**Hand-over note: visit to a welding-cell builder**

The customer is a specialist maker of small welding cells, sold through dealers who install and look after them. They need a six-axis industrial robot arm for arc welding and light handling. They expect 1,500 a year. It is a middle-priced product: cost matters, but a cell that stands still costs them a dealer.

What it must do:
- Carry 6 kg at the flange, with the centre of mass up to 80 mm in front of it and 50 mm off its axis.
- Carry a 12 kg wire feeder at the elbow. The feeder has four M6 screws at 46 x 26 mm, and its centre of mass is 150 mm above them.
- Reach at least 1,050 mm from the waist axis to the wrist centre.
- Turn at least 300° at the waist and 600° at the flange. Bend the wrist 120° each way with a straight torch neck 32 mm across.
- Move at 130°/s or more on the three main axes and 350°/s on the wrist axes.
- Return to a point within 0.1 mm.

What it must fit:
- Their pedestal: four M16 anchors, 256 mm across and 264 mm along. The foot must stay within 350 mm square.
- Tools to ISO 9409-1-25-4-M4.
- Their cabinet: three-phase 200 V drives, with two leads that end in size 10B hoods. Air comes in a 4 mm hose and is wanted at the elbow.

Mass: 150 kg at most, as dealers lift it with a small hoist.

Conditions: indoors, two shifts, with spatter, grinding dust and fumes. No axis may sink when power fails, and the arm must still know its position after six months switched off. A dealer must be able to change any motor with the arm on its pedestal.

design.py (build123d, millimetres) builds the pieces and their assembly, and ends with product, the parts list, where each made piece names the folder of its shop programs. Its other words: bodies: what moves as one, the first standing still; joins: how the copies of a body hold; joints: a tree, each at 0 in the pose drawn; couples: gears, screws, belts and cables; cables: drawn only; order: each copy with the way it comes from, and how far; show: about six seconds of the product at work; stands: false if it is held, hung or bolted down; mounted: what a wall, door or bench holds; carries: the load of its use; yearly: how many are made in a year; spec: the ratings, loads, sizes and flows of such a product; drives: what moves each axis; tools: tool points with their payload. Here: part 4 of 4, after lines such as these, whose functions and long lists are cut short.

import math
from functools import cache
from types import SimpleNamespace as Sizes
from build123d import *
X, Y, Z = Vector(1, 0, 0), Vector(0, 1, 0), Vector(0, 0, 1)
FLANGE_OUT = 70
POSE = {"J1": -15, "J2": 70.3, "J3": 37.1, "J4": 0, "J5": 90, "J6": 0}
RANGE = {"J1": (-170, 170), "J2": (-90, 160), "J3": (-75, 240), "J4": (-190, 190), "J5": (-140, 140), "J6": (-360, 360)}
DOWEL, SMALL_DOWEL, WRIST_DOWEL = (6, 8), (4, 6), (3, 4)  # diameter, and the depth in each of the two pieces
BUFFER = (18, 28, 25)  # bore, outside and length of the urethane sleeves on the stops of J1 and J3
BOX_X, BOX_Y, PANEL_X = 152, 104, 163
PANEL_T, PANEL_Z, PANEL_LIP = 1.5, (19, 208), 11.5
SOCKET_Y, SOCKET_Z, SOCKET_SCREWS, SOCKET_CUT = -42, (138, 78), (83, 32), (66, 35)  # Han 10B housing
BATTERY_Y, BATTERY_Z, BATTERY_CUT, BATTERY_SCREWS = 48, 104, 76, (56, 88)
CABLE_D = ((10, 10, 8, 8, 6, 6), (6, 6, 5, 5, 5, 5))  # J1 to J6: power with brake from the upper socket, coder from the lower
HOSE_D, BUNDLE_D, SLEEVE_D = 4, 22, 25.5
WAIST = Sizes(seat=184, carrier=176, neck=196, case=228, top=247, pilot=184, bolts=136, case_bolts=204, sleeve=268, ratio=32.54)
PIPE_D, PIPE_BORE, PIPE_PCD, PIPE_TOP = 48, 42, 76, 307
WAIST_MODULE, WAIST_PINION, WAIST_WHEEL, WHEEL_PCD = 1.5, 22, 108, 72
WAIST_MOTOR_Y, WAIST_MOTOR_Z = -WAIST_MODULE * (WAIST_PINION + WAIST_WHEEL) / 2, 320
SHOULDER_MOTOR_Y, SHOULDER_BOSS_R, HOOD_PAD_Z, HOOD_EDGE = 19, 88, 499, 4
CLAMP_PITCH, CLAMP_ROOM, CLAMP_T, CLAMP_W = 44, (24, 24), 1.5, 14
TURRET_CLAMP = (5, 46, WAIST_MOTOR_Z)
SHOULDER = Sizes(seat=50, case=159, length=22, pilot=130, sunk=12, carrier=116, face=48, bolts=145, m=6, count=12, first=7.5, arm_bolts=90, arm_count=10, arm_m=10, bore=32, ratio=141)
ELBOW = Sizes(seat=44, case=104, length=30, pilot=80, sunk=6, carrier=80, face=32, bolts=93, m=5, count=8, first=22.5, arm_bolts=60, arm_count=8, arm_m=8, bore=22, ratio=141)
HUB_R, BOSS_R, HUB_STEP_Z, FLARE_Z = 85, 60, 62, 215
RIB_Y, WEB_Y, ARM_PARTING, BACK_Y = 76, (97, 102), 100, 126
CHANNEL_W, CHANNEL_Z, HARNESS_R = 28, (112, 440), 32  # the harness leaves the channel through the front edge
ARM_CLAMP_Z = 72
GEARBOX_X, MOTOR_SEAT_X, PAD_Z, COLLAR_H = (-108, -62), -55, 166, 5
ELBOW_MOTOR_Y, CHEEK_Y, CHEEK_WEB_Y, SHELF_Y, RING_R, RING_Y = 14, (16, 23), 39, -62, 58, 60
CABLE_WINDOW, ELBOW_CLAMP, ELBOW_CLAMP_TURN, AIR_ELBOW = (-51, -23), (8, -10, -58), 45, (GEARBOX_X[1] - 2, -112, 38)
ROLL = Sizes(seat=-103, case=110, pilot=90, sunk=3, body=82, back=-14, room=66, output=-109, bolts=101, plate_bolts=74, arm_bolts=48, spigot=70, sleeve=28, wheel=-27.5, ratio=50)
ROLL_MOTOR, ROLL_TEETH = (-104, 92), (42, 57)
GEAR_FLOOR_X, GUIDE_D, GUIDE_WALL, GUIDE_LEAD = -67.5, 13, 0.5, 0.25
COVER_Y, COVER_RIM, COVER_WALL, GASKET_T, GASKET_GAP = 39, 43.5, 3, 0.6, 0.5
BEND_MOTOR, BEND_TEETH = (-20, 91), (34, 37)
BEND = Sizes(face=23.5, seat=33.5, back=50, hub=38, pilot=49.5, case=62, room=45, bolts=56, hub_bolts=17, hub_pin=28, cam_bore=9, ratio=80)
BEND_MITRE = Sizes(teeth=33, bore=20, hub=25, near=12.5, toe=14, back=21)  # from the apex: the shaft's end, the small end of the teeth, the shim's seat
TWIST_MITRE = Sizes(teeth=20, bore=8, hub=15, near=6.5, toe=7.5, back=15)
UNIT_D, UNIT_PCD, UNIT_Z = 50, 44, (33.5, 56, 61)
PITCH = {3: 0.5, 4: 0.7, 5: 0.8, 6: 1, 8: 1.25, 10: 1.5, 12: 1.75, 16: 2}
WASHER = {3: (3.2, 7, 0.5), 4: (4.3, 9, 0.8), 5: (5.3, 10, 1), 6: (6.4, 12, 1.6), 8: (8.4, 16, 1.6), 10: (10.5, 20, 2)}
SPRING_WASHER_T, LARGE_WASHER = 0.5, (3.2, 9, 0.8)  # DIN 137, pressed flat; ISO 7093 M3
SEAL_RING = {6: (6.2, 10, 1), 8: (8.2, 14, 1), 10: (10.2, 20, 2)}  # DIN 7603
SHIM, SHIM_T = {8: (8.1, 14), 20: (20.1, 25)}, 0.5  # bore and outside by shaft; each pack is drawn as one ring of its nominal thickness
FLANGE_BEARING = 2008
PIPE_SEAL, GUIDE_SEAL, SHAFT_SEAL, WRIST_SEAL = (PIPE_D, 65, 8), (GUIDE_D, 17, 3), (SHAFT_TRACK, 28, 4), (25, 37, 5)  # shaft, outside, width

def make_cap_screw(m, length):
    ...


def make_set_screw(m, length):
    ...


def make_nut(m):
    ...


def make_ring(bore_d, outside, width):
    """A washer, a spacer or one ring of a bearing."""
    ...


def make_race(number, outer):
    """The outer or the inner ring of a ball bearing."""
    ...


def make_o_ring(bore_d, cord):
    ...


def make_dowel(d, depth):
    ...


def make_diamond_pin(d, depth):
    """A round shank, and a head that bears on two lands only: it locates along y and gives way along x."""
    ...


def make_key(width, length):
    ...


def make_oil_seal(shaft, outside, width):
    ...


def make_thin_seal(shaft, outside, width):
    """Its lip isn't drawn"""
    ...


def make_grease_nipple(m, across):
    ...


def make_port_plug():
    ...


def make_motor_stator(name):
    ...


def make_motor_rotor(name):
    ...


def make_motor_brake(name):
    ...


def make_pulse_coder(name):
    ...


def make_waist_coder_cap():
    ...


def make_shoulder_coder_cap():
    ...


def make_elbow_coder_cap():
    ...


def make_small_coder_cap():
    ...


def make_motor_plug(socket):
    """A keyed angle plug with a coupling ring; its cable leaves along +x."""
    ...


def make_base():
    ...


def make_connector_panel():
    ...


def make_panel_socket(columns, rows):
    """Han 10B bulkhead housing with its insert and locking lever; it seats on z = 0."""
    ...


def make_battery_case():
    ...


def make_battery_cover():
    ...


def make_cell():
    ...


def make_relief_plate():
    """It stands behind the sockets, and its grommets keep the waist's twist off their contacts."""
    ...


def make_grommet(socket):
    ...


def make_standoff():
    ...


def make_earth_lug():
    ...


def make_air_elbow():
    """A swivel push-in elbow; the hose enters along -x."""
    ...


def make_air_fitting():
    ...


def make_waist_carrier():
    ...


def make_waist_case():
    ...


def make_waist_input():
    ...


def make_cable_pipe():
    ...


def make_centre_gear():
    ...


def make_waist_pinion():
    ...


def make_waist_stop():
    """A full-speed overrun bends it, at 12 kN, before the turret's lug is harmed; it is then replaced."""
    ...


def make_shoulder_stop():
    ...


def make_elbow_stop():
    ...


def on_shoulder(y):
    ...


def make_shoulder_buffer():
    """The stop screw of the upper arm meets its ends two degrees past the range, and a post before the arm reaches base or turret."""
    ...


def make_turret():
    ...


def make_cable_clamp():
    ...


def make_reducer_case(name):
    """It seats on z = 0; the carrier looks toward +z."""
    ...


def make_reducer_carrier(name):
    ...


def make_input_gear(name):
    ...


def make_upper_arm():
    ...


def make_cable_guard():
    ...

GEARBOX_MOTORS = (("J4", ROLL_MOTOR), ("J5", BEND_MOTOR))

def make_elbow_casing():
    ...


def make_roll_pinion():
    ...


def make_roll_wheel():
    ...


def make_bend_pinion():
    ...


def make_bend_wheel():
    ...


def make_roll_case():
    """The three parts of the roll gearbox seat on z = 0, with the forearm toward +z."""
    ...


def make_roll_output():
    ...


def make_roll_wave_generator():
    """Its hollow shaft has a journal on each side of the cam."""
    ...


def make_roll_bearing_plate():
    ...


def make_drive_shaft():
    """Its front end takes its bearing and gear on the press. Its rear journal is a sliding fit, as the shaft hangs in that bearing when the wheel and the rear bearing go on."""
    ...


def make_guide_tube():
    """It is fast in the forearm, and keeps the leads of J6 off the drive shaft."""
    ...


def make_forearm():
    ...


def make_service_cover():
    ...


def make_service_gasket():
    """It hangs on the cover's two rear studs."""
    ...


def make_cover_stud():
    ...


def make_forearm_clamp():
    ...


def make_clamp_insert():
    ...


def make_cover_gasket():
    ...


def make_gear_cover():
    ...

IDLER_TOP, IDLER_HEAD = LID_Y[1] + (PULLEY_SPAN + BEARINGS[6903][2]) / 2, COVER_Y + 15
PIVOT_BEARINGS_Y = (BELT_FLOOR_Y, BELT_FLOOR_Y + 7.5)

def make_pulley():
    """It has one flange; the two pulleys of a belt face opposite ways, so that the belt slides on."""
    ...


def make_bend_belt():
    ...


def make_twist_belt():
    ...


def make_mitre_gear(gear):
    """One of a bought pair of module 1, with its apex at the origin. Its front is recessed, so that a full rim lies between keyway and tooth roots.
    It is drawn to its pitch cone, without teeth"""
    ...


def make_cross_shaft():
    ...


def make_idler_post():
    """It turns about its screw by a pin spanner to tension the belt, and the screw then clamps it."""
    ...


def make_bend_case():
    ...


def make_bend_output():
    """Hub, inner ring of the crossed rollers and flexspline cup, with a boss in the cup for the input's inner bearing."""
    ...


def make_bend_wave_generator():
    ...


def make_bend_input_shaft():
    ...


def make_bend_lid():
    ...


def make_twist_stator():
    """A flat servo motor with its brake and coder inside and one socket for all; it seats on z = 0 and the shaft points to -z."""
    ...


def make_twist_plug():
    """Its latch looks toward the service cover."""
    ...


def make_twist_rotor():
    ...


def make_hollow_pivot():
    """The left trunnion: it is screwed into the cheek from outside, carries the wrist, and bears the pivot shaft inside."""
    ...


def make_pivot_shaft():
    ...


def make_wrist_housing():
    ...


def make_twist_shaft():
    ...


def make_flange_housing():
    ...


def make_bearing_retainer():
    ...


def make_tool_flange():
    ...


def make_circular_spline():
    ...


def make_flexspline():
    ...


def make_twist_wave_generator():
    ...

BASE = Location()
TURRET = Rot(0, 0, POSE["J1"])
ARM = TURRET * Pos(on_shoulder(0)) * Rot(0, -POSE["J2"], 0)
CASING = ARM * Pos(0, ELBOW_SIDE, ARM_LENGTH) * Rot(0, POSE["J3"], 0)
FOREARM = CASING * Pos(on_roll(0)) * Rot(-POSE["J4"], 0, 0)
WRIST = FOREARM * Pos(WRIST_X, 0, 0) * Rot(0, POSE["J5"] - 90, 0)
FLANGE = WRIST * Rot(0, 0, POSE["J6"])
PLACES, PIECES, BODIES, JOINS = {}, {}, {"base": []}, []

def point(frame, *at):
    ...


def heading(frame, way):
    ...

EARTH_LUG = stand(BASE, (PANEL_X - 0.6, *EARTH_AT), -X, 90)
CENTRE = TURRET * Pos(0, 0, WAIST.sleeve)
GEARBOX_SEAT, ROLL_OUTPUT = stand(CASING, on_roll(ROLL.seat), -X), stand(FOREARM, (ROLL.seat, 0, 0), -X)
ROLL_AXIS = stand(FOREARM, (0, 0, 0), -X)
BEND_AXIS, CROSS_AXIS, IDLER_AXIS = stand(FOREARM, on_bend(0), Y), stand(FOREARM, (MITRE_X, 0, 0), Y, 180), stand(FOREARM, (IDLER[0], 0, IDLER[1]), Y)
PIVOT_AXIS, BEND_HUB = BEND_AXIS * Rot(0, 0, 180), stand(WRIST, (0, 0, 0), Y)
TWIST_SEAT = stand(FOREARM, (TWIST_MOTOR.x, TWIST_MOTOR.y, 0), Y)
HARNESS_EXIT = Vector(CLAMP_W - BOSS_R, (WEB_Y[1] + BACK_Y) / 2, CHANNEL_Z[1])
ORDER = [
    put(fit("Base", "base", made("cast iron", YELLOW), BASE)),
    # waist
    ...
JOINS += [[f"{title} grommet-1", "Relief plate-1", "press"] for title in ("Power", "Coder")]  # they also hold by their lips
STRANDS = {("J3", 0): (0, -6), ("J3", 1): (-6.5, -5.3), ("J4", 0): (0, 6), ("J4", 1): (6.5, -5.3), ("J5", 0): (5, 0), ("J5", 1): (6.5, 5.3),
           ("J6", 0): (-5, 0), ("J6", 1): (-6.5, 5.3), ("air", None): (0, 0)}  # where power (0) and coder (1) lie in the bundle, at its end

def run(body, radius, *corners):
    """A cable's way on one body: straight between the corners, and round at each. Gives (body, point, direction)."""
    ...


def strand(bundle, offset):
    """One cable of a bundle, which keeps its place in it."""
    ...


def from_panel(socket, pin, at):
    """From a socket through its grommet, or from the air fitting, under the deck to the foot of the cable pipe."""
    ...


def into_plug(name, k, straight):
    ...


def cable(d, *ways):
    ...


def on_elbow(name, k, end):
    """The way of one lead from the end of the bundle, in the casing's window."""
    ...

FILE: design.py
def harness():
    clamped, (x, y), (_, laid, out) = BACK_Y + CLAMP_ROOM[1] / 2, CABLE_WINDOW, HARNESS_EXIT
    first, last = Vector(TURRET_CLAMP) + Z * CLAMP_ROOM[1] / 2, Vector(ELBOW_CLAMP) - Z * CLAMP_ROOM[1] / 2
    tail = X.rotate(Axis.Z, ELBOW_CLAMP_TURN)
    # The loops at shoulder and elbow hang free between their clamps, each in a limp glass-cloth sleeve against spatter. The shoulder's comes in along the axis of J2.
    # The elbow's leaves the arm's front edge and stays on its inner side; it is 0.4 m long, and lays itself round the ring as J3 folds back.
    # Each point of a loop is given to the nearer link
    loops = [run("turret", HARNESS_R, first + Y * 7, first + Y * 14, (first.X, 130, 305), (first.X, 215, 305), (-36, 215, 335)) + run("upper arm", HARNESS_R, (0, clamped + 34, 0), (0, clamped, 0), (0, clamped, ARM_CLAMP_Z - 8)),
             run("upper arm", 1.5 * HARNESS_R, (-BOSS_R - 2, laid, out), (-190, laid, out), (-190, 64, out)) + run("elbow", HARNESS_R, last + tail * 42 - Z * 34, last + tail * 42, last + tail * 8)]
    bundle = (run("turret", HARNESS_R, (first.X, 7, PIPE_TOP - 12), (first.X, 7, first.Z), first) + loops[0]
              + run("upper arm", HARNESS_R, (0, clamped, ARM_CLAMP_Z), (0, clamped, CHANNEL_Z[0]), (0, laid, 160), (0, laid, out), HARNESS_EXIT) + loops[1]
              + run("elbow", HARNESS_R, last, last + tail * (y - last.Y) / tail.Y, (x, y, last.Z), (x, y, -36)))
    cables = []
    for name, k, at, corners in (("J1", 0, (12, -8), [(12, -8, 400), (70, -15, 460)]), ("J1", 1, (5, -15), [(5, -15, 420), (70, -15, 490)]),
                                 ("J2", 0, (-10, -8), [(-10, -8, 350), (-70, -68, 350)]), ("J2", 1, (-2, -15), [(-2, -15, 361), (-72, -50, 361)])):
        way = run("turret", HARNESS_R, (*at, PIPE_TOP - 12), *corners, *into_plug(name, k, 26))
        cables.append(cable(CABLE_D[k][0], from_panel(k, int(name[1]) - 1, way[0][1]), way))
    for (name, k), offset in STRANDS.items():
        way, pin = strand(bundle[::-1], Vector(heading(CASING, offset)))[::-1], 0 if name == "air" else int(name[1]) - 1
        end = (CASING.inverse() * Pos(way[-1][1])).position
        cables.append(cable(HOSE_D if name == "air" else CABLE_D[k][pin], from_panel(k, pin, way[0][1]), way, on_elbow(name, k, end)[1:]))
    back = PANEL_X + PANEL_T - 14
    cables.append(cable(3, run("base", 10, (139, BATTERY_Y - (BATTERY_CUT - 1) / 2, BATTERY_Z), (139, SOCKET_Y + 22, BATTERY_Z), (139, SOCKET_Y + 22, SOCKET_Z[1]), (back, SOCKET_Y + 22, SOCKET_Z[1]))))
    lug, y = Vector(point(EARTH_LUG, 0, 14, 2.5)), SOCKET_Y + 28
    cables.append(cable(3, run("base", 10, lug, lug - Y * 12, (133, y, lug.Z), (133, y, SOCKET_Z[0]), (back, y, SOCKET_Z[0]))))
    return cables + [cable(BUNDLE_D + 1.5, loop) for loop in loops]


CABLES = harness()


# ---------------------------------------------------------------- motion

def hinge(name, on, moves, frame, way, at=(0, 0, 0)):
    limits = {"range": [round(end - POSE[name], 1) for end in RANGE[name]]} if name in RANGE else {}
    return {"name": name, "type": "hinge", "on": on, "moves": moves, "at": point(frame, *at), "axis": heading(frame, way), **limits}


def spindle(body, on, frame, way, at):
    return hinge(body, on, body, frame, way, at)


def geared(follows, drive, ratio, *between, **more):
    return {"follows": follows, "drive": drive, "ratio": ratio, "between": list(between), **more}


def drive(joint, rated, peak, speed, past=None):
    return {"joint": joint, "by": [f"{joint} motor stator-1", f"{joint} motor rotor-1"], "rated": rated, "peak": peak, "speed": speed, "brake": True, **({"with": past} if past else {})}


def reach(seconds, *angles):
    return {"move": {name: round(angle - POSE[name], 1) for name, angle in zip(POSE, angles)}, "seconds": seconds}


def copies(name, piece):
    """The placed copies of a piece; a bought unit's tapped holes are listed with it."""
    if "bought" in PIECES[name]:
        for hole in (f for f in getattr(piece, "features", []) if f.kind == "tap"):
            PIECES[name]["threads"] = PIECES[name].get("threads", []) + [
                {"male": False, "d": hole.d, "pitch": PITCH[hole.d], "from": point(BASE, at), "to": point(BASE, Vector(at) + Vector(hole.way) * hole.depth)} for at in hole.points]
    return [place * Part(piece.wrapped) for place in PLACES[name]]


if __name__ == "__main__":
    assembly = Compound(children=[
        *copies("Base", make_base()),  # Base
        *copies("Waist stop", make_waist_stop()),  # Waist stop
        *copies("Stop buffer", make_ring(BUFFER[0] - 0.3, *BUFFER[1:])),  # Stop buffer
        *copies("Inner base O-ring", make_o_ring(108, 2)),  # Inner base O-ring
        *copies("Outer base O-ring", make_o_ring(160, 2)),  # Outer base O-ring
        *copies("Diamond pin 6x16", make_diamond_pin(*DOWEL)),  # Diamond pin 6x16
        *copies("Waist reducer carrier", make_waist_carrier()),  # Waist reducer carrier
        *copies("Waist reducer case", make_waist_case()),  # Waist reducer case
        *copies("Waist reducer input", make_waist_input()),  # Waist reducer input
        *copies("Pipe O-ring", make_o_ring(60, 3)),  # Pipe O-ring
        *copies("Cable pipe", make_cable_pipe()),  # Cable pipe
        *copies("Pipe screw", make_cap_screw(4, 10)),  # Pipe screw
        *copies("Waist reducer bolt", make_cap_screw(12, 80)),  # Waist reducer bolt
        *copies("Centre gear", make_centre_gear()),  # Centre gear
        *copies("Centre gear screw", make_cap_screw(4, 12)),  # Centre gear screw
        *copies("Bearing 6811 outer ring", make_race(6811, outer=True)),  # Bearing 6811 outer ring
        *copies("Bearing 6811 inner ring", make_race(6811, outer=False)),  # Bearing 6811 inner ring
        *copies("Turret O-ring", make_o_ring(180, 2)),  # Turret O-ring
        *copies("Turret", make_turret()),  # Turret
        *copies("Pipe oil seal", make_oil_seal(*PIPE_SEAL)),  # Pipe oil seal
        *copies("Washer M10", make_ring(*WASHER[10])),  # Washer M10
        *copies("Sealing ring M10", make_ring(*SEAL_RING[10])),  # Sealing ring M10
        *copies("Turret bolt", make_cap_screw(10, 50)),  # Turret bolt
        *copies("Grease nipple", make_grease_nipple(6, 7)),  # Grease nipple
        *copies("Sealing ring M6", make_ring(*SEAL_RING[6])),  # Sealing ring M6
        *copies("Sealing bolt", make_cap_screw(6, 8)),  # Sealing bolt
        *copies("Harness sleeve", make_ring(BUNDLE_D, SLEEVE_D, CLAMP_W)),  # Harness sleeve
        *copies("Cable clamp", make_cable_clamp()),  # Cable clamp
        *copies("Clamp screw", make_cap_screw(5, 8)),  # Clamp screw
        *copies("J1 motor stator", make_motor_stator("J1")),  # J1 motor stator
        *copies("J1 motor rotor", make_motor_rotor("J1")),  # J1 motor rotor
        *copies("J1 motor brake", make_motor_brake("J1")),  # J1 motor brake
        *copies("J1 pulse coder", make_pulse_coder("J1")),  # J1 pulse coder
        *copies("Key 5x20", make_key(5, 20)),  # Key 5x20
        *copies("Waist pinion", make_waist_pinion()),  # Waist pinion
        *copies("Shaft washer M10", make_ring(*WASHER[10])),  # Shaft washer M10
        *copies("Spring washer M10", make_ring(*WASHER[10][:2], SPRING_WASHER_T)),  # Spring washer M10
        *copies("Shaft nut M10", make_nut(10)),  # Shaft nut M10
        *copies("Waist coder cap", make_waist_coder_cap()),  # Waist coder cap
        *copies("Cap screw M3x8", make_cap_screw(3, 8)),  # Cap screw M3x8
        *copies("Motor plug M18", make_motor_plug(18)),  # Motor plug M18
        *copies("Washer M8", make_ring(*WASHER[8])),  # Washer M8
        *copies("Motor O-ring 110", make_o_ring(104, 3)),  # Motor O-ring 110
        *copies("Motor bolt M8", make_cap_screw(8, 25)),  # Motor bolt M8
        *copies("Shoulder reducer case", make_reducer_case("J2")),  # Shoulder reducer case
        *copies("Shoulder reducer carrier", make_reducer_carrier("J2")),  # Shoulder reducer carrier
        *copies("Shoulder case O-ring", make_o_ring(126, 2)),  # Shoulder case O-ring
        *copies("Shoulder case bolt", make_cap_screw(6, 25)),  # Shoulder case bolt
        *copies("Shoulder carrier O-ring", make_o_ring(42, 2)),  # Shoulder carrier O-ring
        *copies("Shoulder buffer", make_shoulder_buffer()),  # Shoulder buffer
        *copies("Shoulder stop", make_shoulder_stop()),  # Shoulder stop
        *copies("Upper arm", make_upper_arm()),  # Upper arm
        *copies("Elbow stop", make_elbow_stop()),  # Elbow stop
        *copies("Arm stop screw", make_cap_screw(16, 20)),  # Arm stop screw
        *copies("Shoulder arm bolt", make_cap_screw(10, 30)),  # Shoulder arm bolt
        *copies("J2 motor stator", make_motor_stator("J2")),  # J2 motor stator
        *copies("J2 motor rotor", make_motor_rotor("J2")),  # J2 motor rotor
        *copies("J2 motor brake", make_motor_brake("J2")),  # J2 motor brake
        *copies("J2 pulse coder", make_pulse_coder("J2")),  # J2 pulse coder
        *copies("Shoulder input gear", make_input_gear("J2")),  # Shoulder input gear
        *copies("Shoulder coder cap", make_shoulder_coder_cap()),  # Shoulder coder cap
        *copies("Cap screw M3x20", make_cap_screw(3, 20)),  # Cap screw M3x20
        *copies("Sealing ring M8", make_ring(*SEAL_RING[8])),  # Sealing ring M8
        *copies("Grease inlet", make_grease_nipple(8, 13)),  # Grease inlet
        *copies("Grease relief valve", make_grease_nipple(8, 13)),  # Grease relief valve
        *copies("Elbow casing", make_elbow_casing()),  # Elbow casing
        *copies("Guide tube seal", make_thin_seal(*GUIDE_SEAL)),  # Guide tube seal
        *copies("Elbow reducer case", make_reducer_case("J3")),  # Elbow reducer case
        *copies("Elbow reducer carrier", make_reducer_carrier("J3")),  # Elbow reducer carrier
        *copies("Elbow case O-ring", make_o_ring(76, 2)),  # Elbow case O-ring
        *copies("Elbow case bolt", make_cap_screw(5, 35)),  # Elbow case bolt
        *copies("Elbow carrier O-ring", make_o_ring(32, 2)),  # Elbow carrier O-ring
        *copies("Elbow arm bolt", make_cap_screw(8, 30)),  # Elbow arm bolt
        *copies("Air elbow", make_air_elbow()),  # Air elbow
        *copies("J3 motor stator", make_motor_stator("J3")),  # J3 motor stator
        *copies("J3 motor rotor", make_motor_rotor("J3")),  # J3 motor rotor
        *copies("J3 motor brake", make_motor_brake("J3")),  # J3 motor brake
        *copies("J3 pulse coder", make_pulse_coder("J3")),  # J3 pulse coder
        *copies("Key 3x16", make_key(3, 16)),  # Key 3x16
        *copies("Elbow input gear", make_input_gear("J3")),  # Elbow input gear
        *copies("Shaft washer M6", make_ring(*WASHER[6])),  # Shaft washer M6
        *copies("Spring washer M6", make_ring(*WASHER[6][:2], SPRING_WASHER_T)),  # Spring washer M6
        *copies("Shaft nut M6", make_nut(6)),  # Shaft nut M6
        *copies("Elbow coder cap", make_elbow_coder_cap()),  # Elbow coder cap
        *copies("Motor plug M12", make_motor_plug(12)),  # Motor plug M12
        *copies("Motor O-ring 80", make_o_ring(76, 2)),  # Motor O-ring 80
        *copies("Motor bolt M6", make_cap_screw(6, 20)),  # Motor bolt M6
        *copies("Port plug", make_port_plug()),  # Port plug
        *copies("Roll O-ring", make_o_ring(86, 2)),  # Roll O-ring
        *copies("Dowel 4x12", make_dowel(*SMALL_DOWEL)),  # Dowel 4x12
        *copies("Diamond pin 4x12", make_diamond_pin(*SMALL_DOWEL)),  # Diamond pin 4x12
        *copies("Forearm", make_forearm()),  # Forearm
        *copies("Drive shaft", make_drive_shaft()),  # Drive shaft
        *copies("Bearing 6904 outer ring", make_race(6904, outer=True)),  # Bearing 6904 outer ring
        *copies("Bearing 6904 inner ring", make_race(6904, outer=False)),  # Bearing 6904 inner ring
        *copies("Key 2x6", make_key(2, 6)),  # Key 2x6
        *copies("Shim 20x25", make_ring(*SHIM[20], SHIM_T)),  # Shim 20x25
        *copies("Bend mitre gear", make_mitre_gear(BEND_MITRE)),  # Bend mitre gear
        *copies("Guide tube", make_guide_tube()),  # Guide tube
        *copies("Roll gearbox case", make_roll_case()),  # Roll gearbox case
        *copies("Roll gearbox output", make_roll_output()),  # Roll gearbox output
        *copies("Drive shaft seal", make_thin_seal(*SHAFT_SEAL)),  # Drive shaft seal
        *copies("Forearm bolt", make_cap_screw(6, 14)),  # Forearm bolt
        *copies("Roll wave generator", make_roll_wave_generator()),  # Roll wave generator
        *copies("Bearing 6705 outer ring", make_race(6705, outer=True)),  # Bearing 6705 outer ring
        *copies("Bearing 6705 inner ring", make_race(6705, outer=False)),  # Bearing 6705 inner ring
        *copies("Bearing 6806 outer ring", make_race(6806, outer=True)),  # Bearing 6806 outer ring
        *copies("Bearing 6806 inner ring", make_race(6806, outer=False)),  # Bearing 6806 inner ring
        *copies("Roll bearing plate", make_roll_bearing_plate()),  # Roll bearing plate
        *copies("Bearing plate screw", make_cap_screw(3, 8)),  # Bearing plate screw
        *copies("Roll wheel", make_roll_wheel()),  # Roll wheel
        *copies("Bend wheel", make_bend_wheel()),  # Bend wheel
        *copies("Bearing 6704 outer ring", make_race(6704, outer=True)),  # Bearing 6704 outer ring
        *copies("Bearing 6704 inner ring", make_race(6704, outer=False)),  # Bearing 6704 inner ring
        *copies("Roll gearbox bolt", make_cap_screw(4, 14)),  # Roll gearbox bolt
        *copies("J4 motor stator", make_motor_stator("J4")),  # J4 motor stator
        *copies("J4 motor rotor", make_motor_rotor("J4")),  # J4 motor rotor
        *copies("J4 motor brake", make_motor_brake("J4")),  # J4 motor brake
        *copies("J4 pulse coder", make_pulse_coder("J4")),  # J4 pulse coder
        *copies("Key 3x6", make_key(3, 6)),  # Key 3x6
        *copies("Roll pinion", make_roll_pinion()),  # Roll pinion
        *copies("Washer M6", make_ring(*WASHER[6])),  # Washer M6
        *copies("J5 motor stator", make_motor_stator("J5")),  # J5 motor stator
        *copies("J5 motor rotor", make_motor_rotor("J5")),  # J5 motor rotor
        *copies("J5 motor brake", make_motor_brake("J5")),  # J5 motor brake
        *copies("J5 pulse coder", make_pulse_coder("J5")),  # J5 pulse coder
        *copies("Bend pinion", make_bend_pinion()),  # Bend pinion
        *copies("Shaft washer M5", make_ring(*WASHER[5])),  # Shaft washer M5
        *copies("Spring washer M5", make_ring(*WASHER[5][:2], SPRING_WASHER_T)),  # Spring washer M5
        *copies("Shaft nut M5", make_nut(5)),  # Shaft nut M5
        *copies("Small coder cap", make_small_coder_cap()),  # Small coder cap
        *copies("Washer M5", make_ring(*WASHER[5])),  # Washer M5
        *copies("Motor O-ring 50", make_o_ring(46, 2)),  # Motor O-ring 50
        *copies("Motor bolt M5", make_cap_screw(5, 20)),  # Motor bolt M5
        *copies("Wrist housing", make_wrist_housing()),  # Wrist housing
        *copies("Bearing 6805 outer ring", make_race(6805, outer=True)),  # Bearing 6805 outer ring
        *copies("Bearing 6805 inner ring", make_race(6805, outer=False)),  # Bearing 6805 inner ring
        *copies("Wrist seal", make_oil_seal(*WRIST_SEAL)),  # Wrist seal
        *copies("Diamond pin 3x8", make_diamond_pin(*WRIST_DOWEL)),  # Diamond pin 3x8
        *copies("Bend gearbox case", make_bend_case()),  # Bend gearbox case
        *copies("Bend gearbox output", make_bend_output()),  # Bend gearbox output
        *copies("Bend hub screw", make_cap_screw(4, 12)),  # Bend hub screw
        *copies("Bend input shaft", make_bend_input_shaft()),  # Bend input shaft
        *copies("Bearing 688 outer ring", make_race(688, outer=True)),  # Bearing 688 outer ring
        *copies("Bearing 688 inner ring", make_race(688, outer=False)),  # Bearing 688 inner ring
        *copies("Bend wave generator", make_bend_wave_generator()),  # Bend wave generator
        *copies("Bend lid O-ring", make_o_ring(48, 1)),  # Bend lid O-ring
        *copies("Bend lid", make_bend_lid()),  # Bend lid
        *copies("Bend gearbox screw", make_cap_screw(3, 25)),  # Bend gearbox screw
        *copies("Cross shaft", make_cross_shaft()),  # Cross shaft
        *copies("Pulley", make_pulley()),  # Pulley
        *copies("Pulley set screw", make_set_screw(3, 4)),  # Pulley set screw
        *copies("Twist shaft", make_twist_shaft()),  # Twist shaft
        *copies("Shim 8x14", make_ring(*SHIM[8], SHIM_T)),  # Shim 8x14
        *copies("Twist mitre gear", make_mitre_gear(TWIST_MITRE)),  # Twist mitre gear
        *copies("Bearing 696 outer ring", make_race(696, outer=True)),  # Bearing 696 outer ring
        *copies("Bearing 696 inner ring", make_race(696, outer=False)),  # Bearing 696 inner ring
        *copies("Bearing 6901 outer ring", make_race(6901, outer=True)),  # Bearing 6901 outer ring
        *copies("Bearing 6901 inner ring", make_race(6901, outer=False)),  # Bearing 6901 inner ring
        *copies("Twist wave generator", make_twist_wave_generator()),  # Twist wave generator
        *copies("Wave generator washer", make_ring(*LARGE_WASHER)),  # Wave generator washer
        *copies("Wave generator screw", make_cap_screw(3, 8)),  # Wave generator screw
        *copies("Hollow pivot", make_hollow_pivot()),  # Hollow pivot
        *copies("Pivot shaft", make_pivot_shaft()),  # Pivot shaft
        *copies("Bearing 698 outer ring", make_race(698, outer=True)),  # Bearing 698 outer ring
        *copies("Bearing 698 inner ring", make_race(698, outer=False)),  # Bearing 698 inner ring
        *copies("Pivot screw", make_cap_screw(3, 8)),  # Pivot screw
        *copies("Circular spline", make_circular_spline()),  # Circular spline
        *copies("Tool flange", make_tool_flange()),  # Tool flange
        *copies("Bearing retainer", make_bearing_retainer()),  # Bearing retainer
        *copies("Bearing 2008 outer ring", make_race(FLANGE_BEARING, outer=True)),  # Bearing 2008 outer ring
        *copies("Bearing 2008 inner ring", make_race(FLANGE_BEARING, outer=False)),  # Bearing 2008 inner ring
        *copies("Flange housing", make_flange_housing()),  # Flange housing
        *copies("Flexspline", make_flexspline()),  # Flexspline
        *copies("Flexspline screw", make_cap_screw(3, 8)),  # Flexspline screw
        *copies("Flange unit screw", make_cap_screw(3, 35)),  # Flange unit screw
        *copies("J6 motor stator", make_twist_stator()),  # J6 motor stator
        *copies("J6 motor rotor", make_twist_rotor()),  # J6 motor rotor
        *copies("Washer M4", make_ring(*WASHER[4])),  # Washer M4
        *copies("Motor bolt M4", make_cap_screw(4, 16)),  # Motor bolt M4
        *copies("Idler post", make_idler_post()),  # Idler post
        *copies("Bearing 6903 outer ring", make_race(6903, outer=True)),  # Bearing 6903 outer ring
        *copies("Bearing 6903 inner ring", make_race(6903, outer=False)),  # Bearing 6903 inner ring
        *copies("Idler screw", make_cap_screw(5, 25)),  # Idler screw
        *copies("Bend belt", make_bend_belt()),  # Bend belt
        *copies("Twist belt", make_twist_belt()),  # Twist belt
        *copies("Wrist plug", make_twist_plug()),  # Wrist plug
        *copies("Clamp insert", make_clamp_insert()),  # Clamp insert
        *copies("Forearm clamp", make_forearm_clamp()),  # Forearm clamp
        *copies("Forearm clamp screw", make_cap_screw(5, 10)),  # Forearm clamp screw
        *copies("Service gasket", make_service_gasket()),  # Service gasket
        *copies("Service cover", make_service_cover()),  # Service cover
        *copies("Cover stud", make_cover_stud()),  # Cover stud
        *copies("Long service screw", make_cap_screw(4, 70)),  # Long service screw
        *copies("Service screw", make_cap_screw(4, 10)),  # Service screw
        *copies("Cover gasket", make_cover_gasket()),  # Cover gasket
        *copies("Gear cover", make_gear_cover()),  # Gear cover
        *copies("Cover screw", make_cap_screw(4, 10)),  # Cover screw
        *copies("Cable guard", make_cable_guard()),  # Cable guard
        *copies("Guard screw", make_cap_screw(5, 10)),  # Guard screw
        *copies("Connector panel", make_connector_panel()),  # Connector panel
        *copies("Power socket", make_panel_socket(8, 4)),  # Power socket
        *copies("Coder socket", make_panel_socket(7, 6)),  # Coder socket
        *copies("Battery case", make_battery_case()),  # Battery case
        *copies("Battery case screw", make_cap_screw(4, 6)),  # Battery case screw
        *copies("Standoff", make_standoff()),  # Standoff
        *copies("Relief plate", make_relief_plate()),  # Relief plate
        *copies("Power grommet", make_grommet(0)),  # Power grommet
        *copies("Coder grommet", make_grommet(1)),  # Coder grommet
        *copies("Relief screw", make_cap_screw(4, 8)),  # Relief screw
        *copies("Cell", make_cell()),  # Cell
        *copies("Battery cover", make_battery_cover()),  # Battery cover
        *copies("Battery cover screw", make_cap_screw(4, 8)),  # Battery cover screw
        *copies("Air fitting", make_air_fitting()),  # Air fitting
        *copies("Air fitting nut", make_nut(10)),  # Air fitting nut
        *copies("Earth screw", make_cap_screw(5, 10)),  # Earth screw
        *copies("Earth washer", make_ring(5.3, 10, 0.6)),  # Earth washer
        *copies("Earth lug", make_earth_lug()),  # Earth lug
        *copies("Earth nut", make_nut(5)),  # Earth nut
        *copies("Panel screw", make_cap_screw(5, 10)),  # Panel screw
    ])

product = {
    "name": "Six-axis arc-welding robot, 6 kg",
    "yearly": 1500,
    "pieces": PIECES,
    "bodies": BODIES,
    "joins": JOINS,
    "joints": [
        hinge("J1", "base", "turret", TURRET, Z, (0, 0, 224)),
        hinge("J2", "turret", "upper arm", ARM, -Y, (0, SHOULDER.seat + 8, 0)),
        hinge("J3", "upper arm", "elbow", CASING, Y, (0, ELBOW.seat + 12, 0)),
        hinge("J4", "elbow", "forearm", FOREARM, -X, (ROLL.seat, 0, 0)),
        hinge("J5", "forearm", "wrist", WRIST, Y),
        hinge("J6", "wrist", "flange", FLANGE, Z, (0, 0, UNIT_Z[1])),
        spindle("centre gear", "turret", CENTRE, Z, (0, 0, 0)),
        spindle("J1 rotor", "turret", TURRET, Z, (0, WAIST_MOTOR_Y, WAIST_MOTOR_Z)),
        spindle("J2 rotor", "turret", TURRET, -Y, on_shoulder(SHOULDER_MOTOR_Y)),
        spindle("J3 rotor", "elbow", CASING, Y, (0, ELBOW_MOTOR_Y, 0)),
        spindle("roll input", "elbow", GEARBOX_SEAT, Z, (0, 0, -13)),
        *(spindle(f"{name} rotor", "elbow", CASING, -X, (MOTOR_SEAT_X, *at)) for name, at in GEARBOX_MOTORS),
        spindle("drive shaft", "elbow", ROLL_AXIS, Z, (0, 0, -GEAR_FLOOR_X)),
        spindle("cross shaft", "forearm", CROSS_AXIS, Z, (0, 0, COVER_Y - 9)),
        spindle("idler", "forearm", IDLER_AXIS, Z, (0, 0, IDLER_TOP - 3)),
        spindle("bend input", "forearm", BEND_AXIS, Z, (0, 0, BEND.back)),
        spindle("J6 rotor", "forearm", TWIST_SEAT, Z, (0, 0, 0)),
        spindle("pivot shaft", "forearm", PIVOT_AXIS, Z, (0, 0, PIVOT_BEARINGS_Y[1])),
        spindle("twist input", "wrist", WRIST, Z, (0, 0, 0)),
    ],
    "couples": [
        geared("centre gear", "J1", -WAIST.ratio, "Waist reducer input-1", "Waist reducer carrier-1", unit=True),
        geared("J1 rotor", "centre gear", -WAIST_WHEEL / WAIST_PINION, "Waist pinion-1", "Centre gear-1"),
        geared("J2 rotor", "J2", SHOULDER.ratio, "Shoulder input gear-1", "Shoulder reducer carrier-1", unit=True),
        geared("J3 rotor", "J3", -ELBOW.ratio, "Elbow input gear-1", "Elbow reducer carrier-1", unit=True),
        geared("roll input", "J4", -ROLL.ratio, "Roll wave generator-1", "Roll gearbox output-1", unit=True),
        geared("J4 rotor", "roll input", -ROLL_TEETH[1] / ROLL_TEETH[0], "Roll pinion-1", "Roll wheel-1"),
        geared("bend input", "J5", -BEND.ratio, "Bend wave generator-1", "Bend gearbox output-1", unit=True),
        {"follows": "cross shaft", "drive": "bend input", "between": ["Pulley-2", "Pulley-1"], "belt": "Bend belt-1"},
        {"follows": "idler", "drive": "bend input", "between": ["Bearing 6903 outer ring-1", "Pulley-1"], "belt": "Bend belt-1", "crossed": True},
        geared("drive shaft", "cross shaft", 1, "Bend mitre gear-1", "Bend mitre gear-2", unit=True),
        geared("J5 rotor", "drive shaft", -BEND_TEETH[1] / BEND_TEETH[0], "Bend pinion-1", "Bend wheel-1"),
        geared("twist input", "J6", -50, "Twist wave generator-1", "Flexspline-1", unit=True),
        geared("pivot shaft", "twist input", 1, "Twist mitre gear-2", "Twist mitre gear-1", unit=True),
        {"follows": "J6 rotor", "drive": "pivot shaft", "between": ["Pulley-4", "Pulley-3"], "belt": "Twist belt-1"},
    ],
    # Ratios: J1 160, J2 141, J3 141, J4 68, J5 87, J6 50. The amplifiers limit each motor's current to what its reducer bears.
    # All play of J5 lies ahead of its gearbox: 0.12 mm at the spur gears, 0.05 at the mitre gears and 0.05 at the belt make 0.6 arcmin, 0.013 mm at the flange.
    # A turn of J4 adds one turn to the 80 of the drive shaft, and a turn of J5 one to the 50 of the pivot shaft; the controller makes up for it, and the couples leave it out
    "drives": [drive("J1", 490, 1200, 150), drive("J2", 400, 1000, 160), drive("J3", 120, 300, 170), drive("J4", 27, 69, 400), drive("J5", 12, 24, 400, "J4"), drive("J6", 6, 12, 520, "J5")],
    "tools": [{"on": "Tool flange-1", "at": point(FLANGE, 0, 0, FLANGE_OUT), "payload_kg": 6}],
    "carries": [{"on": ["Tool flange-1"], "newtons": 59}, {"on": ["Elbow casing-1"], "newtons": 118}],

    # Rails, all from the controller's cabinet, which also holds the breaker, the fuses, the amplifiers, the brake outputs and the stop circuit with its two contactors:
    #   upper socket, 30 of 32 contacts: three-phase 200 V from one amplifier for each motor, peak J1 and J2 16 A on 6 of the EE contacts, J3 and J4 9 A and J5 and J6 3 A
    #     on 12 DD contacts; 90 V DC for the six brakes, 0.3 A each, on the other 12; the motors' earth cores and the panel's stud on the frame's earth terminals
    #   lower socket, 24 of 42 contacts: 5 V, 0.3 A, with its return and a data pair for each of the six pulse coders; the screens on its earth terminal
    #   6 V from the four cells, 1 mA, which keeps the counts: it is spliced to the battery cores of all six coder cables behind the lower socket
    # Cables: 1 to 12 power with brake, then coder, of J1 to J6; power cores are 1.5 mm2 (J1, J2), 0.75 (J3, J4) and 0.3 (J5, J6), coder cores three screened pairs.
    #   No lead crosses J5; those of J6 twist with J4 over the half metre between their clamps. 14 is the battery's two-core lead, 15 the earth lead, 16 and 17 the loops' sleeves.
    # 13 is no cable but the 4 mm air hose from the panel to the elbow, whose port stays plugged until a tool needs it
    "cables": CABLES,
    "order": ORDER,
    "show": [reach(1.2, -60, -15, 10, 0, -70, -190), reach(0.8, -45, 35, -5, 45, -55, -100), reach(0.8, 0, 10, -40, 0, -40, 40),
             reach(0.8, 45, 35, -5, -45, -55, 190), reach(1.0, 110, -10, 30, -170, 30, 190), reach(1.4, *POSE.values())],
    "spec": {"grams": 136000, "volts": 200},
    "stands": False,
    "mounted": ["Base-1"],  # on four M16 anchors, behind a fence
}
